**Hand-over: autonomous tow tug for plant trolleys**

The customer runs trolley transport inside other firms' plants and builds its own equipment. Its people now walk every train. It wants an autonomous electric tow tug that a person can also lead by hand, 60 a year.

- **Load:** 3,000 kg of trolleys on level, dry concrete, at 0.8 m/s or faster. The worst train takes 2,400 N to start and about 900 N to keep rolling. The coupling must hold three times the starting pull.
- **Trolleys:** the drawbar eyes exist: 20 mm thick, 60 mm outside, 35 mm hole, centre 245 mm above the floor, give or take 10. A person attends at pick-up. At drop-off nobody does.
- **Finding its way:** no floor marks. Parked loads stand up to 1.8 m high.
- **Room:** at most 850 mm wide, 1.6 m long and 2.4 m high. Uncoupled, it must turn round in a 2.2 m corridor.
- **Mass:** at most 450 kg, for the tail lift between sites.
- **Energy:** 24 V, to suit their chargers. One battery lasts an 8-hour shift: 35% towing, 35% running empty, the rest waiting. One person changes it without lifting it.
- **Leading by hand:** the handle must take a 400 N push.
- **Environment and rules:** indoors, with splashes from floor cleaning; IP44 for the electrics. It will be assessed to ISO 3691-4.
- **Cost:** they accept a works cost of about €20,000 each.

Our shop machines, cuts, folds, welds and coats. Regular suppliers cover castings, plastic mouldings, gears, springs, heat treatment, circuit boards, rubber, and drive and control components.

# The design

**What three tonnes ask of the tyres**

The hard case is the start. With 254 mm drive wheels, 2,400 N needs 2,400 × 0.127 = 305 N m at the axle. A bought 24 V transaxle gives 90 N m rated and 180 N m peak per wheel, so 2,830 N peak against 2,600 N at the start, and 1,420 N continuous against 1,100 N rolling: the train's 2,400 and 900, each with about 200 for the tug itself. Its motors turn at 2,850 rpm through 40:1, which makes about 0.95 m/s.

Grip is tighter than torque. I estimate 265 kg on the drive wheels at rest. The pull acts about 247 mm up, and with 690 mm between the axles it adds 2,400 × 0.247 / 0.69 = 859 N, or 88 kg. The start then needs a friction of 2,400 / (353 × 9.81) = 0.69. Clean dry concrete gives about 0.8.

**Drive at the back, steer at the front**

A single driven and steered front wheel would be simpler, but the pull lifts it. It would need 350 kg for grip plus the 88 kg it loses, so 438 kg of the 450 allowed on one wheel. I drive the two rear wheels and steer a free 160 mm wheel in front. The pull's 593 N m stays below the 135 × 9.81 × 0.69 = 914 N m with which the 135 kg on the front wheel hold the nose down. Two rollers behind the axle catch a jerk.

**Turning round in 2.2 m**

A fork limited to 45 degrees would turn the tug about a point 690 mm aside, and the nose's far corner would sweep a 2.6 m circle. With 90 degrees each way the tug turns about the middle of its rear axle. The tiller head reaches farthest, 985 mm, so the circle is 1.97 m. The inner wheel must then run backward, so each wheel has its own motor and there is no differential.

Turning the front wheel on the spot takes about 135 × 9.81 × 0.8 × 0.02 = 21 N m. The gear motor and a 72:18 gear pair give 100 N m at 60 degrees a second. The spindle runs in two 32008 taper roller bearings.

**A coupling that lets go by itself**

A hook is cheap but needs a hand to free it. A vertical pin, lifted 90 mm by a self-locking screw actuator, frees the eye unattended. Hardened bushes above and below leave a 50 mm mouth, from 222 to 272 mm above the floor, which takes the eye at both ends of its height tolerance. Two sensors in the throat report it. The lower one looks in at 238 mm and alone would pass under an eye whose centre stands above 248; the upper one, at 252, sees centres from 242 to 262. Their outputs are joined, so either one is enough.

The actuator stands 66 mm ahead of the pin. A 20 mm guide rod in both jaws takes that offset: 500 × 66 / 102 = 324 N on each of its bushes. Without it the pin would carry the moment.

At the 7,200 N proof load, an eye amid the mouth bends the 24.6 mm pin with 90 N m, or 62 MPa. An eye lying on the lower bush puts 80% there: 5,760 N × 26 mm gives 74 MPa in its 32/25 mm section. Pin and bushes are 42CrMo4, hardened for wear; quenched and tempered, it yields at 650 MPa or more. Four M16 bolts carry at most about 2 kN each, where grade 8.8 bears about 90.

**A shift's energy, rolled out sideways**

At 0.95 m/s the train takes about 1,055 W, the tug itself 235 W and the controls 110 W. The customer's duty would average 0.35 × (1,055 + 235) + 0.35 × 235 + 110 = 644 W and drain the battery in 7.1 hours. So the traction controller is set to hold the tug to 0.8 m/s: 534 × 0.8 / 0.95 + 110 = 560 W. Two 12.8 V, 200 Ah lithium blocks hold 5.1 kWh; the usable 4.6 kWh last 8.2 hours. Lead batteries at 35 Wh/kg, drained to 80%, would weigh about 164 kg instead of 44 and bring the tug to 520 kg.

The blocks are 482 mm long. End to end across the tug they would exceed 850 mm, so they lie side by side in one tray. It rolls on eight cam followers through a side door onto a trolley, and its plug mates blind with a floating socket. A plunger stops the tray after 160 mm until someone pulls it.

The electrics lie on a panel above the battery. Ahead of it, the 400 mm panel would make the tug 1.82 m long.

**Seeing over the trolleys**

A navigation scanner on the nose would see parked loads instead of walls. A portal of folded 3 mm sheet carries it just over 2 m up, under a canopy. A safety scanner under the nose looks through a slot about 121 mm above the floor, and a camera in the hood watches for higher obstacles. Nothing watches the rear. Pick-up is attended, so outside manual mode the tug reverses only while a rocker is held, at 0.3 m/s at most. In automatic turns, though, the 435 mm behind the axle and the sides up to about 440 mm ahead of it swing out unseen: before release, pressure-sensitive edges round the whole rear, except the hitch's mouth, and along those sides must stop the tug, at a turning speed to be worked out from their give and the loaded train's stopping distance.

**Leading it by hand**

A long drawbar linked to the fork would spoil the length and swing during automatic driving. The short tiller only measures the demand, 60 degrees each way for 90 at the fork. A 400 N push at 1.1 m puts about 206 N m into its hollow 30/18 mm C45 shaft, or 89 MPa, and C45 yields at about 305. The 90 × 50 × 3 mm post sees 14 MPa of its S235's 235.

**Sheet metal at sixty a year**

Moulded covers would look smoother. An assumed €60,000 for tools, spread over 180 tugs, adds €333 each before the first moulding. The €20,000 aim favours laser-cut and folded sheet: 2 mm DC01 for covers, 3 mm S235 for skirts and mast, 5 mm S235 for chassis sides, and S355 for the 10 mm base plate and the hitch's frame. Folding asks for constant thickness, bend radii and reliefs. Welding scatter is taken up by 2 mm shims behind the cover and oversize holes. Turning is kept for round pieces such as shafts, bushes and hubs, hobbing for the steering gears. The transaxle, gear motor, wheels, actuator and sensors are bought, since 60 a year would not repay developing them.

**Water and cables**

The hatch and door close on foam seals. A gutter catches the hatch's front joint, a dam its rear one, and a splash cover roofs the open drive bay. Fourteen cables rise through one grommet in that cover. Mast cables run inside the posts and leave above the feet. The two tiller cables pass through the shaft's bore and hang in a loop, so they twist rather than rub.

**Building and servicing**

The chassis is welded, tapped and coated first. Then come transaxle and wheels, scanner, steering, tiller bearing, hitch, bumper and tray rollers, the wired panel, mast, covers, battery and door. Tiller bearing and hitch are built at the bench. Later, the hatch opens the electrics, and two panels in the nose reach the angle readers and the steering's grease hole.

**Check against the brief**

The model still lacks the pressure-sensitive edges that are required above before release, and the trolley for changing the battery.

- 3,000 kg and 2,400 N: the tug pulls them by calculation on clean dry concrete, but the drives have only 230 N to spare at the start, which is to be tested with the worst train. At a friction of 0.6 the tyres pull only 2.0 kN, so a dusty floor can defeat the worst train. The customer's floors are to be measured before release; below 0.69 the tug needs more ballast, within the 450 kg, or a lighter train.
- Speed: limited to just the 0.8 m/s asked, so to be timed on the straight with a full train; automatic turns are slower. The motors reach about 0.95.
- Proof load: pin, bushes and bolts hold by calculation; the welded hitch is to be proof-pulled.
- Drawbar eye: met. The mouth takes it at every height from 235 to 255 mm, and the two sensors together see centres from 228 to 262. The ramps do not lift an eye that hangs too low.
- Unattended drop-off: the pin lifts unaided; release under a tight drawbar is to be tested.
- Navigation over 1.8 m loads: height met. The canopy's stand hides about 80 degrees to the rear; to be tested.
- Size: met, about 757 mm wide over the guard and a stop button, 1,420 mm long, 2,100 mm high. The pressure-sensitive edges may add 93 mm to the width and 180 mm to the length.
- Turning: met, 1.97 m.
- Mass: budget 400 kg, to be weighed.
- 24 V: the voltage is met; whether their chargers suit lithium blocks is to be tested.
- Shift: 8.2 hours calculated at 0.8 m/s with new blocks, a thin margin to be tested. Once they have lost 3% of their capacity, one charge misses the shift: either the customer agrees that the tug tops up while it waits, which is still to be asked, or it needs larger blocks. Towing without a break lasts about 3.8, so contacts in the left side let it recharge at a station.
- Battery change: the 56 kg battery rolls out without lifting, but only onto a trolley at tray height, which isn't in the model yet. Whether one person can pull it off its plug is to be tested.
- Handle: post and shaft hold by calculation; the welds and head are to be tested.
- IP44: to be tested.
- ISO 3691-4: missed until the pressure-sensitive edges are fitted and their turning speed is worked out and set, then to be assessed. The unwatched rear is the likeliest objection.
- Cost: not costed. Folded sheet without moulds and bought drives serve it.

design.py (build123d, millimetres) builds the pieces and their assembly, and ends with product, the parts list, where each made piece names the folder of its shop programs. Its other words: bodies: what moves as one, the first standing still; joins: how the copies of a body hold; joints: a tree, each at 0 in the pose drawn; stops: copies that meet at the end of a range; couples: gears, screws, belts and cables; rolls: how it runs on the floor; springs: their two ends; cables: drawn only; order: each copy with the way it comes from, and how far; show: about six seconds of the product at work; along: threaded on before the wire is fixed; window: a spring in windows of both bodies; yearly: how many are made in a year; spec: the ratings, loads, sizes and flows of such a product; drives: what moves each axis; unit: two parts of one bought reducer or screw. Part 1 of 6:

FILE: design.py
"""Autonomous electric tow tug, 3 t class: x runs forward from the rear wall, the battery door is on the right (-y)."""

import math

from build123d import *


def sin(degrees):
    return math.sin(math.radians(degrees))


def cos(degrees):
    return math.cos(math.radians(degrees))


def tan(degrees):
    return math.tan(math.radians(degrees))


SIDES = (-1, 1)  # right, left
SKIN, COVER_T = 3, 2  # skirts, mast and hitch covers; top covers
BEND_R = {2: 2, 3: 3, 5: 6, 6: 8}  # inside radius by thickness
CLEAR = {3: 3.4, 4: 4.5, 5: 5.5, 6: 6.6, 8: 9, 10: 11, 12: 13.5, 16: 17.5}  # clearance holes by thread
PITCH = {3: 0.5, 4: 0.7, 5: 0.8, 6: 1, 8: 1.25, 10: 1.5, 12: 1.75, 16: 2, 20: 2.5}
BUTTON_HOLE = 22.5  # IEC 60947-5-1 panel hole
LOOSE_HOLE = 6.5  # for M5 in skirts and covers: takes up the weldment's scatter
COVER_GAP, SHIM_D, COVER_HOLE = 2, 16, 8  # the cover and the hood go over their weldments with this gap, and shims fill it at the screws
DOWEL_D, DOWEL_HOLE = 10, 9.98  # ISO 2338 m6, pressed in
NUT_HOLE, PRESS_NUTS, NUT_SHANK = {4: 5.5, 5: 6.5}, {4: (7, 3.2), 5: (8, 4)}, 1.8  # press-in nuts by thread: hole; flats and height

# Chassis
HALF, SIDE_T = 346, 5
INNER = HALF - SIDE_T
REAR, REAR_T = 3, 8
LENGTH = 940
NOSE, NOSE_ANGLE, NOSE_T = 1080, 30, 5
NOSE_HALF = HALF - (NOSE - LENGTH) / tan(NOSE_ANGLE)
CLEARANCE, SILL, BAND, TOP = 31, 108, 536, 545
SLOT_X, SLOT_LOW, SLOT_HIGH, SLOT_RISE = 512, 106, 136, 3  # scanner slot; its top rises by degrees
GUARD_OUT, GUARD_LIP, GUARD_LIP_X, GUSSET_Y = 27, 16, (542, 565), 337.5  # the guard's lip starts on a slant between these x
BASE_Z, BASE_T = 193, 10
DECK = BASE_Z + BASE_T
BULKHEAD_T, MID_X, FRONT_X, BULKHEAD_TOP, BULKHEAD_LIP = 6, 380, 786, 490, 50
WALL_Y, WALL_T = 178, 6
BEAM_Z, BEAM_T, BEAM_IN = 170, 15, 122
SEAT_T, FOOT_T, FOOT_X, FOOT_IN = 10, 10, 205, 228
FOOT_BOLTS = [(x, y) for x in (75, 175) for y in (245, 282)]
BALLAST_T, BALLAST_BOLTS = 20, [(90, 440), (300, 440)]
SPLASH_END, SPLASH_SCREWS = 468, [(40, 205), (175, 205)]
GROMMET_W, BAY_GROMMET, BAY_SLOT = 24, (160, 55), 200
BAY_CABLES = ["right brake", "left brake", "right encoder", "left encoder", "right release", "left release", "right wheel", "left wheel", "actuator", "drawbar", "pin up", "pin down"]
BAY_WAYS = {"right motor": (-88, 14), "left motor": (-66, 14), **{name: (12 * k - 48, 5) for k, name in enumerate(BAY_CABLES)}}  # place, diameter
SERVICE_AT, SERVICE_HOLE, SERVICE_LAP, SERVICE_SEAL = (162, 340), (210, 160), 22, (3, 2.4)  # along the slanted wall, height; high, wide; the seal free and squeezed
CHARGE_AT, CHARGE_D, CHARGE_SCREW = (860, 440), 32, 27
DOCK_AT, DOCK_FLANGE, DOCK_PAD, DOCK_BOSS, DOCK_SCREW = (690, 440), (160, 100, 4), (120, 90, 10), (80, 60, 30), (70, 40)  # charging contacts in the left wall
DOCK_STRIP, DOCK_PITCH = (100, 20, 5), 28  # plus, pilot and minus
SKIRT_TOP, SKIRT_IN = 341, 214
SKIRT_SCREWS = [(18, 326), (290, 324), (396, 122), (499, 124)]
SKIRT_REAR_SCREW, SKIRT_NOSE_SCREW, SKIRT_PLUG = (238, 143), (40, 65), (58, 301)
REAR_SKIRT_SCREWS = [(128, 138), (195, 122)]
BUMPER_Z, BUMPER_T = 93, 4
SPACER_TUBE, ROLLER_BORE = (25, 6), 12.2
SPACERS = [(x, s * y) for x, y in ((470, 280), (805, 130)) for s in SIDES]
ROLLER_AT, ROLLER_D, ROLLER_W, ARM_T, ARM_BOLTS = (-14, 43), 40, 29, 15, [(40, 124), (40, 156)]

# Door and hatch
DOOR_X, DOOR_Z, DOOR_R, DOOR_GAP = (396, 876), (195, 524), 28, 2
DOOR_MID = (sum(DOOR_X) / 2, sum(DOOR_Z) / 2)
DOOR_W, DOOR_H = DOOR_X[1] - DOOR_X[0], DOOR_Z[1] - DOOR_Z[0]
RIB_IN, RIB_DEEP, TAB, TAB_PITCH = 14, 15, 16, 141
HINGE_X, HINGE_OUT, HINGE_Z, HINGE_H, LEAF_T = 877, 6, (248, 470), 42, 4
DOOR_SWING = 180 + 2 * math.degrees(math.atan(HINGE_OUT / (LENGTH - HINGE_X)))  # until the door lies on the side plate's corner
HINGE_SCREWS, SUNK_HEAD = [(x, z) for x in (-25, 12) for z in (-14, 14)], 8.96  # ISO 10642 M4
DOOR_SEAL_T, HATCH_SEAL_T, SEAL_WIDE = 3, 4, 4  # soft EPDM sponge, 25 kPa when squeezed to 2 and 3: 160 N on the door, 210 N on the hatch
HOOK_Y, HOOK_TAIL, HATCH_LIFT = 220, 32, 48  # the hatch hooks under the nose cover, and leaves backward at this angle
LATCH_AT, LATCH_HOLE, LATCH_GRIP = (432, 444), 19.3, 8
LID_Z, LID_SLOPE, PEAK_X, BROW_SLOPE, NOSE_DECK = 634, 5.25, 837, 36.5, 615
HATCH_X, HATCH_HEM, HATCH_HEM_X, SEAM_X = (372, 871), 636, (413, 823), 434
HANDLE_X, HANDLE_Y, HANDLE_SPAN, HANDLE_H, HATCH_LATCH_X = 478, 290, 78, 40, 442
COVER_SCREWS, COVER_NOSE_SCREW, COVER_REAR_SCREW = [(424, 552), (424, 628)], (15, 547), (219, 468)
REAR_COVER_HALF, REAR_COVER_V, KEY_Z, RESET_Z = 232, (110, 420), 563, 603
FRONT_STOP, ANTENNA_AT, HATCH_SCREW = (934, 312), (925, 150), (860, 336)
DISPLAY_AT, DISPLAY = (919, -140), (110, 80, 18)
DAM_X, GUTTER, EAR_TOP, WIPER_HOLE = (352, 368), (-25, 20, 14), 638, 98  # the gutter's ends from the hatch's edge, and its depth

# Mast
POST_OUT, POST_IN, POST_D, POST_TOP, CAP_T = 350, 303, 85, 1665, 20
POST_MID = (POST_OUT + POST_IN) / 2
POST_HEEL, FLARE_X, FLARE_Z = 484, 217, 817
ARM_X, ARM_ANGLE, GABLE = 43, 54.5, 30
ARCH_OUT, ARCH_IN = (270, 411), (240, 300)  # along the arm: where each gable starts and ends
ARCH_CROWN, ARCH_SLOT = (ARCH_IN[1] + ARCH_OUT[1]) / 2, 70
ARCH_WAYS = {"camera": (-20, 6), "beacon": (0, 5), "scanner": (20, 6)}
ARCH_HOLE, ARCH_HOLE_AT, ARCH_SCREW, CAP_NOTCHES = (120, 50), 40, (350, 65), (15, 29)
POST_WAYS = [(x, 6) for x in range(-20, 21, 10)]
MAST_STOP, MAST_CABLE_HOLE = (269, 594), (110, 592)
PLATE_X, PLATE_W, PLATE_EDGE = 45, 64, 7
DRIVE_PLATE, HITCH_PLATE, CABLE_COVER = (1026, 1160), (1192, 1388), (1389, 1562)
POST_STOP_Z, JOG_ROCKER_Z, HITCH_ROCKER_Z, HITCH_BUTTON_Z, ROCKER_HOLE = 1126, 1056, 1274, 1354, (34, 18)
STALK_X, STALK_D, STALK_TOP = 22, 20, 1908
STALK_BORE, STALK_THREADS = 12, (36, 16)
HOOD_HALF, HOOD_BACK, HOOD_KNEE, HOOD_SLOPE, HOOD_LONG, HOOD_DEEP = 100, 289, (389, 2023), 37, 176, 120
HOOD_SCREWS, CHEEK_T, HOOD_RIM = [(330, 2008), (380, 1890), (396, 1836)], 4, (6, 14)
HOOD_SCALLOP, CHEEK_VENT = ((403, 1909), 22), (390, 1944)
CANOPY_Z, CANOPY_X, CANOPY_HALF, STAND_X, STAND_HALF = 2100, (252, 445, 515), 122, 269, 60
BEACON_X, SHELF_Z, BEACON_SCREW_Y, NAV_X, NAV_SCREWS, CAMERA_SCREW_Y = 373, 1842, 30, 374, (352, 18), 48

# Hitch
HITCH_HALF, HITCH_LOW, HITCH_TOP, HITCH_SLOPE = 70, 88, 414, 3.8
HITCH_CHEEK_T, HITCH_BACK_T, JAW_T, THROAT_T = 8, 20, 12, 8
LOWER_JAW_T, ROOF_T, TONGUE_R, JAW_EAR = 20, 4, 28, 18  # the upper jaw is a tongue under the mouth's roof, which leaves the lifting arm its stroke
HITCH_IN = HITCH_HALF - SKIN - HITCH_CHEEK_T
JAW_X, JAW_Z, HITCH_KNEE, HITCH_NOSE, HITCH_BROW = (-163, -91), (196, 298), -168, (-195, 53), 332
WING_ANGLE, WING_L, RAMP_X, RAMP_Z, RAMP_HALF, SOLE_Z = 48, 66, -232, 133, 108, 104
HITCH_SCREWS, NOSE_SCREW, RAMP_SCREW_Y, WING_SCREW = [(-20, 100), (-20, 170), (-20, 311)], (37, 343), 80, 34
PIN_X, PIN_D, BUSH_D, BUSH_HEAD, BUSH_H, BUSH_LEAD = -128, 25, 32, 36, 26, 2.5
PIN_STROKE = 90  # closed, the pin's cylinder bears on 31 of the lower bush, and reaches 6 into the lower jaw
BUSH_SHANK, PIN_PLAY, PIN_THREAD, PIN_TAPER = BUSH_D + 0.08, 0.4, 16, (12, 8)  # the tip finds an eye of 35 that stands 11 aside
BUSH_FLANGE, BUSH_END, BUSH_WASHER, BUSH_NUT = 46, 36, (45, 2.5), (46, 11)  # a nut M32 x 1.5 clamps the lower bush's flange to its jaw
WEAR_SCREWS = [(PIN_X + x, y) for x in (-20, 20) for y in (-40, 40)]
ACTUATOR_X, ACTUATOR_Z, EYE_W, EYE_THREAD = -62, SOLE_Z + JAW_T / 2, 20, 13  # the actuator's foot is pinned to the sole
ACTUATOR_TUBE, ACTUATOR_ROD = 178, 156
LIFT_T, LIFT_HALF, LIFT_ROOM, PIN_COUNTERBORE = 10, 16, 1.5, (16, 4.5)
LIFT_Z = JAW_Z[1] + LIFT_ROOM + LIFT_T / 2 + PIN_STROKE
ROD_D, ROD_PLAY, ROD_L, ROD_Y, ROD_THREAD, ROD_BUSH = 20, 0.04, 210, 42, 18, (23, 15)  # the guide rod runs in both jaws, over 117: it would take a friction of 0.8 to lock it
HITCH_BOLTS = [(y, z) for y in (-36, 36) for z in (135, 355)]
PIN_SENSORS, HITCH_CABLE_HOLE = [(20, LIFT_Z), (20, LIFT_Z - PIN_STROKE)], (-22, 275)
DRAWBAR_SENSORS = [(23, 238), (-25, 252)]  # the lower one sees an eye centred from 228 to 248, the upper one from 242 to 262
HITCH_BUSH_D, HITCH_WAYS, ACTUATOR_MOTOR_Y, DRAWBAR_SENSOR_L = 20, {"actuator": (-4.5, 5), "drawbar": (4.5, 4)}, -30, 45

# Traction
AXLE_X, WHEEL_D, WHEEL_W, WHEEL_Y, RIM_D = 200, 254, 76, 200, 165
AXLE_Z = WHEEL_D / 2
WHEEL_PCD, WHEEL_BOLTS, WHEEL_PILOT, DISC_AT, DISC_T = 100, 5, 60, 36, 8
SHAFT_D, SHAFT_END_D, SHOULDER_Y, RING_W, HUB_L, TUBE_END = 35, 30, 178, 10, 60, 176
AXLE_BOLTS = [(x, y) for x in (-55, 55) for y in (-146, 146)]
GEARBOX_Y, GEARBOX_LEAN, FINAL_GEARS, FIRST_GEARS = (-118, -56), 30, (160, 24), (120, 20)  # pitch diameters, 40:1 in all
LAY_Z = sum(FINAL_GEARS) / 2
MOTOR_Z = LAY_Z + sum(FIRST_GEARS) / 2
MOTOR_R, MOTOR_END, BRAKE_R, BRAKE_L, YOKE_R = 55, 44, 43.5, 36.3, 66
AXLE_BEARING_Y, READER_SCREWS, READER_BACK = (39, TUBE_END - 26), (49, 14), 8
SEAL_LIP, SEAL_FIT = 1, 0.3  # how far a shaft spreads its seal's lip, and the seal's oversize

# Steering
STEER_X, STEER_STOP, FRONT_WHEEL_D, FORK_GAP, FORK_T, FRONT_AXLE_D = 890, 95, 160, 60, 10, 20
CROWN_Z, CROWN_T, LUG_W, LUG_R = 176, 12, 20, 74
SPINDLE_D, SEAL_D, GEAR_BORE, SPINDLE_THREAD, ENCODER_BORE = 40, 50, 35, 30, 15
BEARING_OD, BEARING_T, BEARING_Z = 68, 19, (222, 262)  # 32008; the outer rings' backs
HOUSING_D, HOUSING_TOP, HOUSING_FLANGE, HOUSING_PCD, SEAL_OD, SEAL_W = 90, 292, (150, 10), 124, 72, 8
MODULE, GEAR_TEETH, PINION_TEETH, BACKLASH, GEAR_Z, GEAR_W, PINION_W, PINION_BORE = 2.5, 72, 18, 0.15, 297, 25, 30, 19
GEAR_HOLES = (56, 25, 6)  # radius, diameter, count
MOTOR_Y = MODULE * (GEAR_TEETH + PINION_TEETH) / 2
PINION_Z, MOTOR_PLATE_Z, MOTOR_PLATE_T, MOTOR_PILOT, MOTOR_SCREW, PILOT_BUSH = 295, 343, 10, 60, 37, (17, 15)
PILLAR_TUBE = (22, 5)
PILLARS = [(STEER_X + s * x, y) for s in SIDES for x, y in ((70, -95), (66, 160))]
STEER_READER_R, TILLER_READER_R = 38, 44  # each ring has two readers: one for the steering controller, one for the safety controller
RING_SCREW_Z, RING_SCREW_L, RING_SLOT = 14.5, 8, (2.5, 6, 1.5)  # the dog point of each ring's set screw stands in a slot of its shaft: width, length, depth
MOTOR_PLATE_X, MOTOR_PLATE_Y, GEAR_GUARD_SCREW, GREASE_HOLE = (794, 985), (-113, 178), 30, (62, -62)

# Tiller
TILLER_X, TILLER_W, TILLER_D, TILLER_WALL, TILLER_KNEE, TILLER_CRANK, NECK_L = 1022, 90, 50, 3, 865, 36, 40
TILLER_R, TILLER_STOP_Z, TILLER_SIDE_SCREW, HEAD_SCREWS = 5, 836, (-14, 798), (24, 22)
TILLER_Z, TILLER_FOOT_T, TILLER_BOLTS, TILLER_SWING = 620, 10, 36, 60
TILLER_FOOT_D, CLAMP, CLAMP_WAY, TILLER_LEAD = 106, (14, 14, 20), 15, 5
TILLER_SHAFT_D, TILLER_BORE, TILLER_FLANGE, TILLER_FLAT, TILLER_SEAT = 30, 18, (90, 16), 12, 34  # a lead's M8 plug of 10 passes the bore beside the other lead
TILLER_SHELF_Z, TILLER_SHELF_T, STOP_ARM_Z, STOP_ARM_T, STOP_ARM_W, STOP_POST_R = 482, 12, 449, 12, 20, 46
SHELF_X, SHELF_HALF, BRACKET_IN, SHELF_SOCKET, ARM_SHIM = (968, 1072), 100, 68, (980, 55), 1  # the shim, 0.1 to 1.5, is chosen to suit the stop arm's plate
SHELF_BOLTS = [(x, s * 86) for s in SIDES for x in (1003, 1056)]
SPRING_WIRE, SPRING_R, SPRING_COILS, SPRING_PITCH, SPRING_LEG, SPRING_PRELOAD = 3, 24, 4, 3.5, 64, 50  # 1.2 N m off centre, 2.6 at the stops
SPRING_Z, SPRING_ANGLE, SPRING_DOWELS = 584, 135, ((36, 40), (52, 140))  # radius and length of the turning dowel and the standing one
STANDING_DOWEL_DROP = 15  # pressed so far through the shelf, it ends beside the shaft's flange, which keeps the spring's leg on it
STUB, STUB_L, HEAD_SEAM = (82, 42.4), 27, 110  # the stub enters the tube at its smallest, and is screwed against its front wall
THROTTLE_AT, THROTTLE_Y, THROTTLE_SWING, BELLY_TRAVEL, HEAD_KEYS = (160, 22), (40, 62), 40, 5, (68, 24)
HEAD_ROWS = [(0, 46, -27, 40), (16, 49, -28, 60), (60, 46, -26, 61), (110, 40, -23, 57), (160, 38, -21, 55), (190, 38, -18, 52), (202, 36, -13, 46)]  # along, half width, under, over
LOOP_ROWS = [  # along, across, up, half width, half height
    (160, 62, 22, 14, 13), (159, 88, 20, 14, 13), (156, 114, 16, 14, 13), (149, 140, 8, 14, 13), (137, 162, -1, 15, 13), (116, 171, -9, 15, 14), (94, 164, -13, 15, 14),
    (77, 144, -13, 16, 15), (65, 120, -9, 19, 17), (59, 94, -3, 25, 20), (57, 66, 3, 34, 22), (57, 30, 8, 46, 24),
]

# Battery and electrics
TRAY_X, TRAY_Y, TRAY_H, TRAY_T, TRAY_HANDLE = (412, 768), (-298, 198), 70, 5, (105, 45)
TRACK_IN, TRACK_T, TRACK_H, TRACK_START, TRACK_STOP_H = 25, 10, 16, -324, 55
FOLLOWER_D, FOLLOWER_W, FOLLOWER_Z, FOLLOWER_Y = 16, 11, 10, range(-310, 150, 150)
GUIDE_T, GUIDE_H, GUIDE_PLAY, GUIDE_FLARE = 5, 45, 1, (30, 20)  # the flare's length and angle
PLUNGER_Y, PLUNGER_Z, PLUNGER_TIP, PLUNGER_STROKE, TRAY_OUT, TRAY_LUG = -290, 62, 6, 10, 160, (13, 45, 12)  # the tray stops with its middle 100 inside the first rollers
TRAY_MID = (sum(TRAY_X) / 2, sum(TRAY_Y) / 2)
TRAY_Z = DECK + FOLLOWER_Z + FOLLOWER_D / 2
BLOCK, STRAP_SCREW_Z = (171, 482, 240), 48
PLUG, PLUG_Z, PLUG_SCREW, POLE = (56, 30, 40), 35, 38, 14
SOCKET, SOCKET_SCREW, SOCKET_BACK, SOCKET_PLATE_T, MOUNT_H = (72, 46, 42), 46, 262, 8, 20
PACKER, PACKER_Z = (300, 40, 3), 45  # foam strips round the blocks, squeezed by a third
BOLT_OUT, BOLT_Z, BOLT_SCREW, BOLT_STROKE = 10, 30, 18, 14
TERMINAL_H, TERMINAL_FUSE = 6, (24, 30, 14)
PANEL_Z, PANEL_T, PANEL_X, PANEL_HALF = 510, 3, (390, 790), 312
PANEL_TOP = PANEL_Z + PANEL_T
MOUNTS = [(x, y) for x in (MID_X + 32, FRONT_X - 26) for y in (-260, 260)]
BOXES = {  # middle, size
    "Traction controller": ((510, -215), (140, 150, 60)),
    "Steering controller": ((685, -235), (100, 110, 45)),
    "Main contactor": ((640, -100), (56, 60, 70)),
    "Second contactor": ((600, 10), (56, 60, 70)),
    "Charge contactor": ((617, 245), (56, 60, 70)),
    "Main fuse": ((730, -100), (36, 70, 35)),
    "DC converter": ((700, 15), (100, 80, 38)),
    "Navigation computer": ((510, 220), (140, 140, 55)),
    "Radio": ((690, 245), (70, 80, 28)),
    "Brake release": ((750, 140), (40, 90, 30)),
}
RELEASE_PIVOT, RELEASE_SWING = (-30, 18), 45
RAIL_AT, DIN_RAIL_L = (490, 5), 230
MODULES = {"Safety controller": ((RAIL_AT[0], -40), (110, 135, 75)), "Hitch relay": ((RAIL_AT[0], 41), (110, 22.5, 75)), "Terminal block": ((RAIL_AT[0], 85), (60, 60, 45))}
PORTS = {  # the plugs on each unit
    "Traction controller": ["right encoder", "left encoder", "right motor", "STO", "left motor", "tiller", "key", "CAN in", "key out", "steering minus", "CAN out", "return", "charge minus", "dock minus", "minus", "plus"],
    "Steering controller": ["key", "minus", "plus", "CAN", "STO", "encoder", "tiller angle", "steering angle", "motor"],
    "Main contactor": ["coil", "out", "mirror", "in"],
    "Second contactor": ["out", "coil", "mirror", "in", "steering"],
    "Charge contactor": ["coil", "out", "mirror", "in"],
    "Main fuse": ["steering in", "out", "control", "dock", "steering out", "in", "charge"],
    "DC converter": ["key", "plus", "minus", "out"],
    "Navigation computer": ["safety", "scanner", "camera", "supply", "CAN board", "CAN drives", "radio", "display"],
    "Radio": ["supply", "Ethernet", "antenna"],
    "Brake release": ["right", "left", "switch"],
    "Safety controller": [
        "stop 3", "jog", "stop 1", "right brake", "left brake", "right wheel", "reset", "left wheel", "stop 2", "pin up", "pin down",
        "traction STO", "steering STO", "mode", "stop 4", "scanner", "stop 6", "stop 5", "Ethernet", "supply", "hitch coil", "hitch mirror",
        "coil", "mirror", "second coil", "second mirror", "steering angle", "tiller angle", "charger", "release", "dock", "charge coil", "charge mirror",
    ],
    "Hitch relay": ["in", "coil", "mirror", "out"],
    "Terminal block": ["safety", "computer", "in", "board", "radio"],
}
BOARD_PORTS = {  # the interface board's plugs, from its middle
    "supply": (-47, -37), "horn": (-31, -37), "beacon": (-15, -37), "lamp right": (1, -37), "lamp left": (17, -37), "actuator": (42, -37),
    "drawbar": (-46, 37), "hitch rocker": (-31, 37), "hitch button": (-16, 37), "CAN": (2, 37), "hitch feed": (-57, 6), "hitch supply": (44, 37),
}
PLUG_H = 10
BOARD_AT, BOARD, BOARD_HOLES, STANDOFF = (660, 135), (130, 90, 1.6), (120, 80), 10
SCANNER_X, SCANNER_SCREW, HORN_AT = 1022, (20, 36), (880, -240)


# Features that many pieces share


class Outline(BaseSketchObject):
    """A closed outline through corners (u, v) or (u, v, radius)."""

    def __init__(self, *corners, mode=Mode.ADD):
        turn = sum(a[0] * b[1] - b[0] * a[1] for a, b in zip(corners, corners[1:] + corners[:1]))
        face = Face(Wire.make_polygon([c[:2] for c in (corners if turn > 0 else corners[::-1])]))
        for u, v, radius in (c for c in corners if len(c) > 2):
            face = face.fillet_2d(radius, [face.vertices().sort_by_distance((u, v, 0))[0]])
        super().__init__(face, mode=mode)


def mirrored(*corners):
    """An outline's corners, and then the same across its v axis."""
    return (*corners, *((-c[0], *c[1:]) for c in corners[::-1]))


def both_sides(*corners):
    """An outline's corners, and then the same across its u axis."""
    return (*corners, *((c[0], -c[1], *c[2:]) for c in corners[::-1]))


def bent(t, *line):
    """Corners of a folded section: one face runs along the line, and the metal lies to its left."""
    ways = [(Vector(*b) - Vector(*a)).normalized() for a, b in zip(line, line[1:])]
    near, far = [], []
    for point, before, after in zip(line, [ways[0], *ways], [*ways, ways[-1]]):
        left = Vector(0, 0, 1).cross(before + after) / (1 + before.dot(after))
        turn = before.cross(after).Z
        radii = [(), ()] if abs(turn) < 1e-6 else [(BEND_R[t] + t,), (BEND_R[t],)][:: 1 if turn > 0 else -1]
        near.append((*point, *radii[0]))
        far.append((point[0] + left.X * t, point[1] + left.Y * t, *radii[1]))
    return (*near, *far[::-1])


def flange(t, outward, *corners):
    """A flat of a folded piece: its outer face through the corners."""
    extrude(Face(Wire.make_polygon(corners)), amount=t, dir=-Vector(outward))


def fold(t, start, end, first, second, short=(0, 0)):
    """Turns the sharp edge between two flats, whose outer faces look along first and second, into a bend with a relief at each end."""
    start, end, first, second = Vector(start), Vector(end), Vector(first).normalized(), Vector(second).normalized()
    way, middle, inner, outer = (end - start).normalized(), (first + second).normalized(), BEND_R[t], BEND_R[t] + t
    centre = start - middle * (outer / middle.dot(first))
    wedge = [centre - way * t + arm * (outer + t) for arm in (Vector(), first, middle / middle.dot(first), second)]
    extrude(Face(Wire.make_polygon(wedge)), amount=(end - start).length + 2 * t, dir=way, mode=Mode.SUBTRACT)
    centre += way * short[0]
    arcs = [Edge.make_three_point_arc(*(centre + arm * r for arm in (first, middle, second))) for r in (inner, outer)]
    ends = [Edge.make_line(centre + arm * inner, centre + arm * outer) for arm in (first, second)]
    extrude(Face(Wire([arcs[0], ends[1], arcs[1], ends[0]])), amount=(end - start).length - sum(short), dir=way)


def drill(d, depth, *places):
    """Holes that start at each place and go in against its z axis."""
    for place in places:
        add(Solid.make_cylinder(d / 2, depth + 1, Plane(place).offset(-depth)), mode=Mode.SUBTRACT)


def drill_blind(d, depth, *places):
    """Blind tapped holes: the thread at its major diameter, and the core hole with its point beneath."""
    core, deep = (d - PITCH[d]) / 2, depth + 2 * PITCH[d] + 1
    for place in places:
        section = [(0, 0, 0), (d / 2, 0, 0), (d / 2, 0, -depth), (core, 0, -depth), (core, 0, -deep), (0, 0, -deep - core / tan(59))]
        add(place * Solid.revolve(Face(Wire.make_polygon(section)), 360, Axis.Z), mode=Mode.SUBTRACT)


def facing(point, outward, x_dir=None):
    """A place at the point, with its z axis pointing outward."""
    return Plane(origin=point, z_dir=outward, x_dir=x_dir).location


def lid_z(x):
    return LID_Z + x * tan(LID_SLOPE)


def brow_z(x):
    return lid_z(PEAK_X) - (x - PEAK_X) * tan(BROW_SLOPE)


def flare_x(z):
    return FLARE_X + (POST_D - FLARE_X) * (z - BAND) / (FLARE_Z - BAND)


def hitch_z(x):
    return HITCH_TOP + (x - REAR) * tan(HITCH_SLOPE)


def chamfer_at(run, side=-1, out=0):
    """The point in plan that lies run along the nose's slanted wall from the corner, and out beyond it."""
    return (LENGTH + run * sin(NOSE_ANGLE) + out * cos(NOSE_ANGLE), side * (HALF - run * cos(NOSE_ANGLE) + out * sin(NOSE_ANGLE)))


def nose_plan(out, side=-1):
    """The two corners of the nose in plan, offset outward."""
    return [(LENGTH + out * tan((90 - NOSE_ANGLE) / 2), side * (HALF + out)), (NOSE + out, side * (NOSE_HALF + out * tan(NOSE_ANGLE / 2)))]


def on_chamfer(run, z, side, out=0):
    return facing((*chamfer_at(run, side, out), z), (cos(NOSE_ANGLE), side * sin(NOSE_ANGLE), 0), (0, 0, 1))


def arch(along, y=0, deep=0):
    """A point of the mast's leaning arch: along its back from the post's top, and deep toward its front."""
    return Vector(ARM_X + along * cos(ARM_ANGLE) + deep * sin(ARM_ANGLE), y, POST_TOP + along * sin(ARM_ANGLE) - deep * cos(ARM_ANGLE))


def xz(point):
    return (point.X, point.Z)


UP, DOWN, AHEAD, BACK, RIGHT, LEFT = (0, 0, 1), (0, 0, -1), (1, 0, 0), (-1, 0, 0), (0, -1, 0), (0, 1, 0)
ON_BASE = (Align.CENTER, Align.CENTER, Align.MIN)
LID_UP, BROW_UP = Vector(-sin(LID_SLOPE), 0, cos(LID_SLOPE)), Vector(sin(BROW_SLOPE), 0, cos(BROW_SLOPE))
ARCH_WAY, ARCH_BACK = arch(1) - arch(0), arch(0) - arch(0, 0, 1)
ARCH_COVER = facing(arch(ARCH_IN[1], 0, ARCH_HOLE_AT), -ARCH_WAY, LEFT)
KNEE = (POST_D - arch(0, 0, POST_D).X) / cos(ARM_ANGLE)  # along the arch, where its front meets the post's
HOOD_WAY, HOOD_UP = Vector(cos(HOOD_SLOPE), 0, -sin(HOOD_SLOPE)), Vector(sin(HOOD_SLOPE), 0, cos(HOOD_SLOPE))
HOOD_TIP = Vector(HOOD_KNEE[0], 0, HOOD_KNEE[1]) + HOOD_WAY * HOOD_LONG
BROW_END = PEAK_X + (lid_z(PEAK_X) - NOSE_DECK) / tan(BROW_SLOPE)


def on_lid(x, y, out=0):
    return facing(Vector(x, y, lid_z(x)) + LID_UP * out, LID_UP, (cos(LID_SLOPE), 0, sin(LID_SLOPE)))


def on_brow(x, y, out=0):
    return facing(Vector(x, y, brow_z(x)) + BROW_UP * out, BROW_UP, LEFT)


def on_wing(run, z, side, out=0):
    """A place on the flared wing of a hitch cover, out from its inner face."""
    outward = Vector(sin(WING_ANGLE), side * cos(WING_ANGLE), 0)
    return facing(Vector(HITCH_KNEE - run * cos(WING_ANGLE), side * (HITCH_HALF - SKIN + run * sin(WING_ANGLE)), z) + outward * out, outward)


def on_hood_face(y, out=0):
    return facing(HOOD_TIP - HOOD_UP * (HOOD_DEEP / 2) + HOOD_WAY * out + Vector(0, y, 0), HOOD_WAY, LEFT)


def plate_screws(span):
    return [(PLATE_X + s * (PLATE_W / 2 - PLATE_EDGE), z) for s in SIDES for z in (span[0] + PLATE_EDGE, span[1] - PLATE_EDGE)]


def box_screws(name):
    (x, y), (long, wide, _) = BOXES[name]
    return [(x + s * (long / 2 - 10), y + s * (wide / 2 + 7)) for s in SIDES]


def reader_screws(readers):
    """In plan."""
    return [tuple((place * Pos(0, s * READER_SCREWS[1], 0)).position)[:2] for place in readers for s in SIDES]


POST_SCREWS = plate_screws(DRIVE_PLATE) + plate_screws(HITCH_PLATE) + plate_screws(CABLE_COVER)[1::2]
COVER_IN = HALF + COVER_GAP
SERVICE_PANEL = [size + 2 * SERVICE_LAP for size in SERVICE_HOLE]
SERVICE_SCREWS = [(a * (SERVICE_HOLE[0] + SERVICE_LAP) / 2, b * (SERVICE_HOLE[1] + SERVICE_LAP) / 2) for a in (-1, 0, 1) for b in SIDES]
CHARGE_SCREWS = [(CHARGE_AT[0] + s * CHARGE_SCREW, CHARGE_AT[1]) for s in SIDES]
DOCK_SCREWS = [(DOCK_AT[0] + a * DOCK_SCREW[0], DOCK_AT[1] + b * DOCK_SCREW[1]) for a in SIDES for b in SIDES]
TURNING_DOWEL, STANDING_DOWEL = ((r * cos(SPRING_ANGLE), r * sin(SPRING_ANGLE)) for r, _ in SPRING_DOWELS)
GEAR_CASES = [facing((0, 0, 0), (0, s, 0), (s * sin(GEARBOX_LEAN), 0, cos(GEARBOX_LEAN))) for s in SIDES]  # z runs out along the axle, x toward the motor
HOUSING_BOLTS = [(STEER_X + HOUSING_PCD / 2 * cos(a), HOUSING_PCD / 2 * sin(a)) for a in range(45, 360, 90)]
MOTOR_SCREWS = [(STEER_X + a * MOTOR_SCREW, MOTOR_Y + b * MOTOR_SCREW) for a in SIDES for b in SIDES]
SCANNER_SCREWS = [(SCANNER_X + a * SCANNER_SCREW[0], b * SCANNER_SCREW[1]) for a in SIDES for b in SIDES]
BOARD_SCREWS = [(BOARD_AT[0] + a * BOARD_HOLES[0] / 2, BOARD_AT[1] + b * BOARD_HOLES[1] / 2) for a in SIDES for b in SIDES]
DIN_SCREWS = [(RAIL_AT[0], RAIL_AT[1] + s * (DIN_RAIL_L / 2 - 10)) for s in SIDES]
STOP_POST_ANGLE = TILLER_SWING + math.degrees(math.asin((STOP_ARM_W + PILLAR_TUBE[0]) / 2 / STOP_POST_R))
STOP_POSTS = [(TILLER_X - STOP_POST_R * cos(STOP_POST_ANGLE), s * STOP_POST_R * sin(STOP_POST_ANGLE)) for s in SIDES]
PANEL_NUTS = [point for name in BOXES for point in box_screws(name)] + DIN_SCREWS
GEAR_GUARD_SCREWS = [facing((STEER_X + e * GEAR_GUARD_SCREW, y, MOTOR_PLATE_Z + MOTOR_PLATE_T / 2), (0, s, 0)) for s, y in zip(SIDES, MOTOR_PLATE_Y) for e in SIDES]
STEER_READERS = [Pos(STEER_X, 0, MOTOR_PLATE_Z + MOTOR_PLATE_T) * Rot(0, 0, angle) * Pos(STEER_READER_R, 0, 0) for angle in (-90, 180)]
TILLER_READERS = [Pos(TILLER_X, 0, TILLER_SHELF_Z) * Rot(180, 0, angle) * Pos(TILLER_READER_R, 0, 0) for angle in (0, 180)]
STEER_RING_Z, TILLER_RING_Z = MOTOR_PLATE_Z + MOTOR_PLATE_T + 0.5, TILLER_SHELF_Z - 2.2
NECK = Pos(TILLER_X, 0, TILLER_KNEE) * Rot(0, TILLER_CRANK, 0)
HEAD = NECK * Pos(0, 0, NECK_L) * Rot(0, -90, 0)  # x runs along the head, z out of its top


# Chassis weldment


def side_plate(door):
    with BuildPart() as plate:
        with BuildSketch(Plane.XZ):
            wheel_arch = [(AXLE_X - 140, SILL), (AXLE_X - 140, 210, 30), (AXLE_X - 75, 275, 30), (AXLE_X + 75, 275, 30), (AXLE_X + 140, 210, 30), (AXLE_X + 140, SILL)]
            slot = [(SLOT_X, SILL), (SLOT_X, SLOT_HIGH), (LENGTH, SLOT_HIGH + (LENGTH - SLOT_X) * tan(SLOT_RISE))]
            ear = [(450, TOP), (450, EAR_TOP, 8), (400, EAR_TOP, 8), (400, TOP)]
            heel = [(REAR, SKIRT_TOP + SKIN), (REAR + SKIN, SKIRT_TOP), (REAR + SKIN, SILL)]  # room for the skirt's bend
            Outline(*heel, *wheel_arch, *slot, (LENGTH, TOP), *ear, (REAR, TOP))
            with Locations(*SKIRT_SCREWS, *COVER_SCREWS):
                Circle(5 / 2, mode=Mode.SUBTRACT)
            with Locations(SKIRT_PLUG):
                Circle(13, mode=Mode.SUBTRACT)
            if door:
                with Locations(DOOR_MID):
                    RectangleRounded(DOOR_W + 2 * DOOR_GAP, DOOR_H + 2 * DOOR_GAP, DOOR_R + DOOR_GAP, mode=Mode.SUBTRACT)
                with Locations(*[(HINGE_X + x, middle + z) for middle in HINGE_Z for x, z in HINGE_SCREWS[2:]]):
                    Circle(4 / 2, mode=Mode.SUBTRACT)
            else:
                with Locations(CHARGE_AT):
                    Circle(CHARGE_D / 2 + 0.5, mode=Mode.SUBTRACT)
                with Locations(DOCK_AT):
                    RectangleRounded(DOCK_BOSS[0] + 1, DOCK_BOSS[1] + 1, 6, mode=Mode.SUBTRACT)
                with Locations(*CHARGE_SCREWS, *DOCK_SCREWS):
                    Circle(5 / 2, mode=Mode.SUBTRACT)
        extrude(amount=SIDE_T / 2, both=True)
    return plate.part


def make_side_plate_right():
    return side_plate(door=True)


def make_side_plate_left():
    return side_plate(door=False)


def make_rear_plate():
    with BuildPart() as plate:
        with BuildSketch(Plane.YZ):
            Outline(*mirrored((150, HITCH_LOW), (170, SILL), (INNER, SILL), (INNER, TOP), (WALL_Y, TOP), (110, 470, 20)))
            with Locations(*HITCH_BOLTS):
                Circle(CLEAR[16] / 2, mode=Mode.SUBTRACT)
            with Locations(*PIN_SENSORS, HITCH_CABLE_HOLE):
                Circle(12, mode=Mode.SUBTRACT)
            with Locations(*[(s * y, z) for s in SIDES for y, z in (SKIRT_REAR_SCREW, COVER_REAR_SCREW)]):
                Circle(5 / 2, mode=Mode.SUBTRACT)
            with Locations(*[(s * y, z) for s in SIDES for y, z in REAR_SKIRT_SCREWS]):
                Circle(6 / 2, mode=Mode.SUBTRACT)
        extrude(amount=REAR_T)
    return plate.part


def make_wheel_wall():
    with BuildPart() as wall:
        with BuildSketch(Plane.XZ):
            notch = [(AXLE_X - 75, SILL), (AXLE_X - 75, BEAM_Z), (AXLE_X + 75, BEAM_Z), (AXLE_X + 75, SILL)]
            Outline((REAR + REAR_T, SILL), *notch, (MID_X, SILL), (MID_X, SPLASH_END - 8), (FOOT_X, TOP - SEAT_T), (REAR + REAR_T, TOP - SEAT_T))
            with Locations((AXLE_X - 5, 300)):
                RectangleRounded(270, 130, 40, mode=Mode.SUBTRACT)
            with Locations(*BALLAST_BOLTS):
                Circle(CLEAR[12] / 2, mode=Mode.SUBTRACT)
            with Locations(*ARM_BOLTS):
                Circle(CLEAR[10] / 2, mode=Mode.SUBTRACT)
        extrude(amount=WALL_T / 2, both=True)
    return wall.part


def make_axle_beam():
    with BuildPart() as beam:
        with BuildSketch():
            Outline((REAR + REAR_T, BEAM_IN), (MID_X, BEAM_IN), (MID_X, WALL_Y), (REAR + REAR_T, WALL_Y))
            with Locations(*[(AXLE_X + x, y) for x, y in AXLE_BOLTS if y > 0]):
                Circle(12 / 2, mode=Mode.SUBTRACT)
        extrude(amount=BEAM_T / 2, both=True)
    return beam.part


def make_mast_seat():
    with BuildPart() as seat:
        with BuildSketch():
            Outline((REAR + REAR_T, WALL_Y), (FOOT_X, WALL_Y), (FOOT_X, INNER), (REAR + REAR_T, INNER))
            with Locations(*FOOT_BOLTS):
                Circle(10 / 2, mode=Mode.SUBTRACT)
            with Locations(*SPLASH_SCREWS):
                Circle(6 / 2, mode=Mode.SUBTRACT)
        extrude(amount=SEAT_T / 2, both=True)
    return seat.part


def make_mid_bulkhead():
    lip = INNER - 30
    with BuildPart() as bulkhead:
        with BuildSketch(Plane.YZ.offset(MID_X)):
            Outline(*mirrored((INNER, SILL), (INNER, BULKHEAD_TOP - 20), (lip, BULKHEAD_TOP - 20), (lip, BULKHEAD_TOP)))
        extrude(amount=BULKHEAD_T)
        flange(BULKHEAD_T, UP, *both_sides((MID_X, lip, BULKHEAD_TOP), (MID_X + BULKHEAD_LIP, lip, BULKHEAD_TOP)))
        fold(BULKHEAD_T, (MID_X, -lip, BULKHEAD_TOP), (MID_X, lip, BULKHEAD_TOP), BACK, UP)
        drill(6, BULKHEAD_T, *[Pos(x, y, BULKHEAD_TOP) for x, y in MOUNTS[:2]])
    return bulkhead.part


def make_front_bulkhead():
    face, free_edge = FRONT_X + BULKHEAD_T, 320
    with BuildPart() as bulkhead:
        with BuildSketch(Plane.XZ.offset(-INNER)):
            Outline(*bent(BULKHEAD_T, (face, DECK), (face, BULKHEAD_TOP), (face - BULKHEAD_LIP, BULKHEAD_TOP)))
        extrude(amount=INNER + free_edge)
        with BuildSketch(Plane.YZ.offset(FRONT_X)):
            with Locations((0, 340)):
                with GridLocations(456, 0, 2, 1):
                    RectangleRounded(76, 190, 30)
        extrude(amount=BULKHEAD_T, mode=Mode.SUBTRACT)
        drill(6, BULKHEAD_T, *[Pos(x, y, BULKHEAD_TOP) for x, y in MOUNTS[2:]])
        drill(20, BULKHEAD_T, facing((face, PLUNGER_Y, TRAY_Z + PLUNGER_Z), AHEAD))
    return bulkhead.part


def make_base_plate():
    tip, tip_half = nose_plan(-NOSE_T, 1)[1]
    corner = tip - (INNER - tip_half) * tan(NOSE_ANGLE)
    with BuildPart() as plate:
        with BuildSketch():
            Outline(*both_sides((MID_X + BULKHEAD_T, INNER), (corner, INNER), (tip, tip_half, 7)))
            with Locations((STEER_X, 0)):
                Circle(HOUSING_D / 2 + 0.25, mode=Mode.SUBTRACT)
            with Locations((SCANNER_X, 0)):
                Circle(11, mode=Mode.SUBTRACT)
            with Locations((TRAY_MID[0], TRAY_Y[0] - BOLT_OUT)):
                Circle(6, mode=Mode.SUBTRACT)
            with Locations(*SCANNER_SCREWS):
                Circle(CLEAR[5] / 2, mode=Mode.SUBTRACT)
            with Locations(*SPACERS, *HOUSING_BOLTS, *PILLARS):
                Circle(10 / 2, mode=Mode.SUBTRACT)
            with Locations(HORN_AT):
                Circle(6 / 2, mode=Mode.SUBTRACT)
        extrude(amount=BASE_T)
    return plate.part


def nose_section(run):
    """The nose wall in plan, from run along one slanted side to the same on the other."""
    return bent(NOSE_T, chamfer_at(run, -1), (NOSE, -NOSE_HALF), (NOSE, NOSE_HALF), chamfer_at(run, 1))


def make_nose_plate():
    low = 160
    with BuildPart() as nose:
        with BuildSketch(Plane.XY.offset(low)):
            Outline(*nose_section(SIDE_T * cos(NOSE_ANGLE)))
        extrude(amount=COVER_NOSE_SCREW[1] + 12 - low)
        drill(5, NOSE_T, *[on_chamfer(*COVER_NOSE_SCREW, s) for s in SIDES])
        for s in SIDES:
            with BuildSketch(Plane(on_chamfer(*SERVICE_AT, s))):
                RectangleRounded(*SERVICE_HOLE, 15)
                with Locations(*SERVICE_SCREWS):
                    Circle(5 / 2)
            extrude(amount=-NOSE_T, mode=Mode.SUBTRACT)
    return nose.part


def service_sheet(t, window):
    with BuildPart() as sheet:
        with BuildSketch():
            RectangleRounded(*SERVICE_PANEL, 10)
            if window:
                RectangleRounded(*SERVICE_HOLE, 15, mode=Mode.SUBTRACT)
            with Locations(*SERVICE_SCREWS):
                Circle(CLEAR[5] / 2, mode=Mode.SUBTRACT)
        extrude(amount=t)
    return sheet.part


def make_service_panel():  # behind the two lie the steering's grease hole, the four angle readers, the tiller's plugs, the horn and the scanner's screws
    return service_sheet(COVER_T, window=False)


def make_service_seal():
    return service_sheet(SERVICE_SEAL[0], window=True)


def make_door_frame():
    left, right, top = DOOR_X[0] + 8, DOOR_X[1] - 8, DOOR_Z[1] - 8
    with BuildPart() as frame:
        with BuildSketch(Plane.XZ):
            Outline((left - 17, DECK), (left, DECK), (left, top, 20), (right, top, 20), (right, DECK), (right + 16, DECK), (right + 16, top + 21, 10), (left - 17, top + 21, 10))
        extrude(amount=SKIN)
    return frame.part


def make_slot_guard_left():
    """A shallow channel in the slot's rising plane: u runs forward from the slot's start."""
    flat = lambda x, y: Vector((x - SLOT_X) / cos(SLOT_RISE), y, 0)
    inner = [flat(x + 0.2, y) for x, y in (*nose_plan(0, 1), (NOSE, 0.5))]
    rim = [flat(x, y) for x, y in ((GUARD_LIP_X[0], HALF + GUARD_OUT), *nose_plan(GUARD_OUT, 1), (NOSE + GUARD_OUT, 0.5))]
    bend, top, gap, relief = Vector(0, 0, SKIN + BEND_R[SKIN]), Vector(0, 0, GUARD_LIP), 2, 7
    with BuildPart() as guard:
        flange(SKIN, DOWN, flat(SLOT_X + 2, HALF), *inner, *rim[::-1], flat(SLOT_X + 2, HALF + 5))
        for start, end in zip(rim, rim[1:]):
            along = (end - start).normalized()
            slant = GUARD_LIP_X[1] - GUARD_LIP_X[0] if start == rim[0] else gap
            flange(SKIN, Vector(UP).cross(along), start + along * gap + bend, end - along * gap + bend, end - along * gap + top, start + along * slant + top)
        for start, end in zip(rim, rim[1:]):
            fold(SKIN, start, end, DOWN, Vector(UP).cross(end - start), short=(gap if start == rim[0] else relief, relief))
    return guard.part


def make_slot_guard_right():
    return mirror(make_slot_guard_left(), about=Plane.XZ)


def make_guard_gusset():
    with BuildPart() as gusset:
        with BuildSketch(Plane.XZ):
            Outline((0, 0), (21, 21 * tan(SLOT_RISE)), (21, 18), (4, 72), (0, 72))
        extrude(amount=SIDE_T / 2, both=True)
    return gusset.part


def make_steering_stop():
    with BuildPart() as stop:
        Box(22, 24, CROWN_T, align=ON_BASE)
    return stop.part


def make_shelf_bracket():
    tip, tip_half = nose_plan(-NOSE_T, 1)[1]
    end = (tip - 110 * tan(NOSE_ANGLE), tip_half + 110)
    with BuildPart() as bracket:
        with BuildSketch():
            Outline((MOTOR_PLATE_X[1] + 3, BRACKET_IN, 8), (end[0] - 8, end[1] - 5), end, (tip, tip_half, 7), (tip, BRACKET_IN))
            with Locations(*SHELF_BOLTS[2:]):
                Circle(10 / 2, mode=Mode.SUBTRACT)
        extrude(amount=TILLER_SHELF_T / 2, both=True)
    return bracket.part


def make_tiller_shelf():  # the tiller's bearing is built on it at the bench, and goes in from above as one
    with BuildPart() as shelf:
        with BuildSketch():
            Outline(*both_sides((SHELF_X[0], SHELF_HALF, 8), (SHELF_X[1], SHELF_HALF, 8)))
            with Locations((TILLER_X, 0)):
                Circle(44.4 / 2, mode=Mode.SUBTRACT)
                with Locations(STANDING_DOWEL):
                    Circle(DOWEL_HOLE / 2, mode=Mode.SUBTRACT)
            with Locations(*SHELF_BOLTS):
                Circle(CLEAR[10] / 2, mode=Mode.SUBTRACT)
            with Locations(*[(SHELF_SOCKET[0], s * SHELF_SOCKET[1]) for s in SIDES]):
                Circle(12 / 2, mode=Mode.SUBTRACT)
            with Locations(*STOP_POSTS):
                Circle(10 / 2, mode=Mode.SUBTRACT)
            with Locations(*reader_screws(TILLER_READERS)):
                Circle(3 / 2, mode=Mode.SUBTRACT)
        extrude(amount=TILLER_SHELF_T)
    return shelf.part


TUBE_L = TILLER_Z - TILLER_FLANGE[1] - 2 - TILLER_SHELF_Z


def make_tiller_tube():
    bore, seat = TILLER_SEAT / 2, SPRING_Z - TILLER_SHELF_Z
    with BuildPart() as tube:
        with BuildSketch(Plane.XZ):
            Outline((bore + 0.5, 0), (21.5, 0), (22, 0.5), (22, TILLER_SHELF_T), (25, TILLER_SHELF_T), (25, seat), (21, seat), (21, TUBE_L - 0.5), (20.5, TUBE_L), (bore + 0.5, TUBE_L), (bore, TUBE_L - 0.5), (bore, 0.5))
        revolve(axis=Axis.Z)
    return tube.part


def make_ballast_plate():
    with BuildPart() as plate:
        with BuildSketch(Plane.XZ):
            Outline((30, 375, 10), (360, 375, 10), (360, 465, 10), (215, 520, 10), (30, 520, 10))
            with Locations(*BALLAST_BOLTS):
                Circle(12 / 2, mode=Mode.SUBTRACT)
        extrude(amount=BALLAST_T / 2, both=True)
    return plate.part


def make_splash_cover():  # roofs the drive bay and the wheels, behind the electrics
    t, knee, top, half = COVER_T, FOOT_X + 2, TOP + COVER_T, FOOT_IN - 2
    slope = Vector(MID_X - 0.5 - knee, 0, SPLASH_END - top)
    outward = Vector(-slope.Z, 0, slope.X).normalized()
    with BuildPart() as cover:
        flange(t, UP, *both_sides((REAR, half, top), (knee, half, top)))
        flange(t, outward, *both_sides((knee, INNER - 0.5, top), (knee + slope.X, INNER - 0.5, SPLASH_END)))
        fold(t, (knee, -half, top), (knee, half, top), UP, outward)
        drill(CLEAR[6], t, *[Pos(x, s * y, top) for s in SIDES for x, y in SPLASH_SCREWS])
        with BuildSketch(Plane.XY.offset(top)):
            with Locations(BAY_GROMMET):
                SlotOverall(BAY_SLOT, GROMMET_W, rotation=90)
        extrude(amount=-t, mode=Mode.SUBTRACT)
    return cover.part

def cable_grommet(long, panel, ways):
    """Bought: fills a slot that lies along x, with a hole (place, diameter) for each cable."""
    with BuildPart() as grommet:
        for z, high, grow in ((0, 3, 8), (-panel, panel, 0), (-panel - 3, 3, 1.4)):
            with BuildSketch(Plane.XY.offset(z)):
                SlotOverall(long + grow, GROMMET_W + grow)
            extrude(amount=high)
        chamfer(grommet.edges().group_by(Axis.Z)[0], 1.5)
        for x, d in ways:
            with Locations((x, 0)):
                Hole(d / 2)
    return grommet.part


# Skirts, bumper and anti-tip rollers


def make_skirt_right():
    y, corner = -HALF - SKIN, nose_plan(SKIN)[0][0]
    slanted = (cos(NOSE_ANGLE), -sin(NOSE_ANGLE), 0)
    with BuildPart() as skirt:
        with BuildSketch(Plane.XZ.offset(HALF)):
            slot = [(corner, SLOT_LOW), (SLOT_X + 6, SLOT_LOW, 10), (SLOT_X - 2, SLOT_HIGH, 4)]
            Outline((0, SILL), (185, SILL, 10), (221, CLEARANCE, 10), (corner, CLEARANCE), *slot, (394, SLOT_HIGH, 10), (300, SKIRT_TOP, 15), (0, SKIRT_TOP))
            with Locations(*SKIRT_SCREWS):
                Circle(LOOSE_HOLE / 2, mode=Mode.SUBTRACT)
            with Locations(SKIRT_PLUG):
                Circle(10, mode=Mode.SUBTRACT)
        extrude(amount=SKIN)
        with BuildSketch(Plane.YZ):
            Outline((y, SILL), (-SKIRT_IN, SILL), (-SKIRT_IN, 292, 10), (y + 20, SKIRT_TOP), (y, SKIRT_TOP))
            with Locations((-SKIRT_REAR_SCREW[0], SKIRT_REAR_SCREW[1])):
                Circle(LOOSE_HOLE / 2, mode=Mode.SUBTRACT)
        extrude(amount=SKIN)
        end = chamfer_at(SKIRT_NOSE_SCREW[0] + 20, -1, SKIN)
        flange(SKIN, slanted, (corner, y, CLEARANCE), (*end, CLEARANCE), (*end, SLOT_LOW), (corner, y, SLOT_LOW))
        fold(SKIN, (0, y, SILL), (0, y, SKIRT_TOP), RIGHT, BACK)
        fold(SKIN, (corner, y, CLEARANCE), (corner, y, SLOT_LOW), RIGHT, slanted)
        drill(LOOSE_HOLE, SKIN, on_chamfer(*SKIRT_NOSE_SCREW, -1, SKIN))
    return skirt.part


def make_skirt_left():
    return mirror(make_skirt_right(), about=Plane.XZ)


def make_rear_skirt():
    with BuildPart() as skirt:
        with BuildSketch(Plane.YZ):
            Outline((HITCH_HALF + 2, HITCH_LOW - 4), (150, HITCH_LOW - 4), (178, SILL), (SKIRT_IN - 2, SILL), (SKIRT_IN - 2, 152), (HITCH_HALF + 2, 152))
            with Locations(*REAR_SKIRT_SCREWS):
                Circle(CLEAR[6] / 2, mode=Mode.SUBTRACT)
        extrude(amount=SKIN / 2, both=True)
    return skirt.part


def make_bumper_deck():
    tip, tip_half = nose_plan(-NOSE_T, 1)[1]
    half = HALF - 2
    with BuildPart() as deck:
        with BuildSketch():
            Outline(*both_sides((MID_X + 20, half, 10), (tip - (half - tip_half) * tan(NOSE_ANGLE), half), (tip, tip_half, 7)))
            with Locations((STEER_X, 0)):
                Circle(92, mode=Mode.SUBTRACT)
            with Locations((TRAY_MID[0] - 15, 0)):
                RectangleRounded(270, 400, 40, mode=Mode.SUBTRACT)
            with Locations(*SPACERS):
                Circle(CLEAR[10] / 2, mode=Mode.SUBTRACT)
        extrude(amount=BUMPER_T)
    return deck.part


def make_bumper_band():
    with BuildPart() as band:
        with BuildSketch(Plane.XY.offset(CLEARANCE)):
            Outline(*nose_section(12))
        extrude(amount=SLOT_LOW - CLEARANCE)
        drill(5, NOSE_T, *[on_chamfer(*SKIRT_NOSE_SCREW, s) for s in SIDES])
    return band.part


def sleeve(outside, bore, length):
    with BuildPart() as tube:
        Cylinder(outside / 2, length, align=ON_BASE)
        Cylinder(bore / 2, length, align=ON_BASE, mode=Mode.SUBTRACT)
    return tube.part


def make_bumper_spacer():
    return sleeve(SPACER_TUBE[0], SPACER_TUBE[0] - 2 * SPACER_TUBE[1], BASE_Z - BUMPER_Z - BUMPER_T)


def make_roller_arm():
    x, z = ROLLER_AT
    with BuildPart() as arm:
        with BuildSketch(Plane.XZ):
            Outline((x - 10, z + 10), (6, SILL - 6), (22, SILL - 6), (22, 174, 8), (60, 174, 8), (60, SILL), (78, 36, 6), (45, 36, 10), (22, z + 6, 10), (x, z - 4))
            with Locations(ROLLER_AT):
                Circle(17)
                Circle(10 / 2, mode=Mode.SUBTRACT)
            with Locations(*ARM_BOLTS):
                Circle(10 / 2, mode=Mode.SUBTRACT)
        extrude(amount=ARM_T / 2, both=True)
    return arm.part


def make_anti_tip_roller():
    with BuildPart() as roller:
        Cylinder(ROLLER_D / 2, ROLLER_W, align=ON_BASE)
        chamfer(roller.edges().filter_by(GeomType.CIRCLE), 2)
        Cylinder(ROLLER_BORE / 2, ROLLER_W, align=ON_BASE, mode=Mode.SUBTRACT)
    return roller.part


# Upper cover, hatch and door


def make_rear_cover():
    y, back, t = COVER_IN + COVER_T, REAR - COVER_GAP - COVER_T, COVER_T
    between, start, end = POST_IN - 1, flare_x(lid_z(165)) + 2, HATCH_X[0] - 1
    v_half, v_low = REAR_COVER_V
    with BuildPart() as cover:
        plan = both_sides((back, REAR_COVER_HALF), (back + 5, REAR_COVER_HALF), (back + 5, between), (start, between), (start, y), (end, y))
        flange(t, LID_UP, *[(x, across, lid_z(x)) for x, across in plan])
        with BuildSketch(Plane.YZ.offset(back)):
            Outline(*mirrored((v_half, v_low, 20), (REAR_COVER_HALF, 458), (REAR_COVER_HALF, lid_z(back))))
            with Locations((0, KEY_Z), (0, RESET_Z)):
                Circle(BUTTON_HOLE / 2, mode=Mode.SUBTRACT)
            with Locations(*[(s * COVER_REAR_SCREW[0], COVER_REAR_SCREW[1]) for s in SIDES]):
                Circle(COVER_HOLE / 2, mode=Mode.SUBTRACT)
            with Locations((-40, 595)):
                SlotOverall(60, 2.5, rotation=90, mode=Mode.SUBTRACT)  # it stops short of the bend
        extrude(amount=t)
        fold(t, (back, -REAR_COVER_HALF, lid_z(back)), (back, REAR_COVER_HALF, lid_z(back)), BACK, LID_UP)
        for s in SIDES:
            side = [(start, lid_z(start)), (start + 6, lid_z(start) - 10), (FLARE_X + 2, BAND), (SEAM_X, BAND), (SEAM_X, HATCH_HEM - 1), (HATCH_HEM_X[0] - 1, HATCH_HEM - 1), (end + 1, lid_z(end) - 6), (end, lid_z(end))]
            flange(t, (0, s, 0), *[(x, s * y, z) for x, z in side])
            fold(t, (start, s * y, lid_z(start)), (end, s * y, lid_z(end)), LID_UP, (0, s, 0), short=(4, 2))
            drill(COVER_HOLE, t, *[facing((x, s * y, z), (0, s, 0)) for x, z in COVER_SCREWS])
        for x, across, long in ((44, -40, 72), (61, 28, 34)):
            with BuildSketch(Plane(on_lid(x, across))):
                SlotOverall(long, 2.5)
            extrude(amount=-t, mode=Mode.SUBTRACT)
    return cover.part


def make_cover_side_right():
    t, (corner, tip) = COVER_T, nose_plan(COVER_GAP + COVER_T)
    slanted = (cos(NOSE_ANGLE), -sin(NOSE_ANGLE), 0)
    crease = (BROW_END, corner[1] + (BROW_END - corner[0]) / tan(NOSE_ANGLE))
    with BuildPart() as side:
        with BuildSketch(Plane.XZ.offset(COVER_IN)):
            Outline((SEAM_X, BAND), (corner[0], BAND), (corner[0], brow_z(corner[0])), (HATCH_X[1] + 1, brow_z(HATCH_X[1] + 1)), (HATCH_HEM_X[1] + 1, HATCH_HEM - 1), (SEAM_X, HATCH_HEM - 1))
        extrude(amount=t)
        flange(t, slanted, (*corner, BAND), (*tip, BAND), (*tip, NOSE_DECK), (*crease, NOSE_DECK), (*corner, brow_z(corner[0])))
        fold(t, (*corner, BAND), (*corner, brow_z(corner[0])), RIGHT, slanted, short=(0, 4))
        drill(COVER_HOLE, t, on_chamfer(*COVER_NOSE_SCREW, -1, COVER_GAP + t))
    return side.part


def make_cover_side_left():
    return mirror(make_cover_side_right(), about=Plane.XZ)


def make_nose_cover():
    t, start, ((corner, _), (inside, half)) = COVER_T, HATCH_X[1] + 1, nose_plan(COVER_GAP, 1)
    front, crease, tip = inside + t, COVER_IN - 0.3 - (BROW_END - corner) / tan(NOSE_ANGLE), half - 0.5  # the front corners are welded shut
    sink = Vector(-t * tan(BROW_SLOPE / 2), 0, -t)  # the crease bends the other way: its edge lies on the underside
    with BuildPart() as cover:
        flange(t, BROW_UP, *[(x, y, brow_z(x)) for x, y in both_sides((start, COVER_IN), (corner - 1, COVER_IN), (BROW_END, crease))])
        flange(t, UP, *both_sides((BROW_END, crease, NOSE_DECK), (inside - 2, half + 3, NOSE_DECK), (inside - 2, tip, NOSE_DECK), (front, tip, NOSE_DECK)))
        flange(t, AHEAD, *both_sides((front, tip, NOSE_DECK), (front, tip, BAND)))
        fold(t, Vector(BROW_END, -crease, NOSE_DECK) + sink, Vector(BROW_END, crease, NOSE_DECK) + sink, -BROW_UP, DOWN, short=(3, 3))
        fold(t, (front, -tip, NOSE_DECK), (front, tip, NOSE_DECK), UP, AHEAD)
        drill(WIPER_HOLE, t, Pos(TILLER_X, 0, NOSE_DECK))
        drill(BUTTON_HOLE, t, *[on_brow(FRONT_STOP[0], s * FRONT_STOP[1]) for s in SIDES], on_brow(*ANTENNA_AT), on_brow(*DISPLAY_AT))
    return cover.part


def make_gutter():  # lies under the hatch's front joint, and drains down both sides between cover and chassis
    back, front, deep = GUTTER
    with BuildPart() as gutter:
        with BuildSketch(Plane.XZ):
            Outline(*bent(COVER_T, (front, -COVER_T), (front, -deep), (back, -deep)))
        extrude(amount=COVER_IN - 0.5, both=True)
    return gutter.part


def make_tiller_wiper():  # bought
    lip, hole = TILLER_FLANGE[0] / 2 - 0.3, WIPER_HOLE / 2
    return turned((lip, 2), (hole + 3, 2), (hole + 4, 0), (hole, 0), (hole, -COVER_T), (hole + 0.8, -COVER_T), (hole - 0.5, -COVER_T - 3), (hole - 2.5, -COVER_T - 3), (hole - 2.5, 0), (lip, 1))
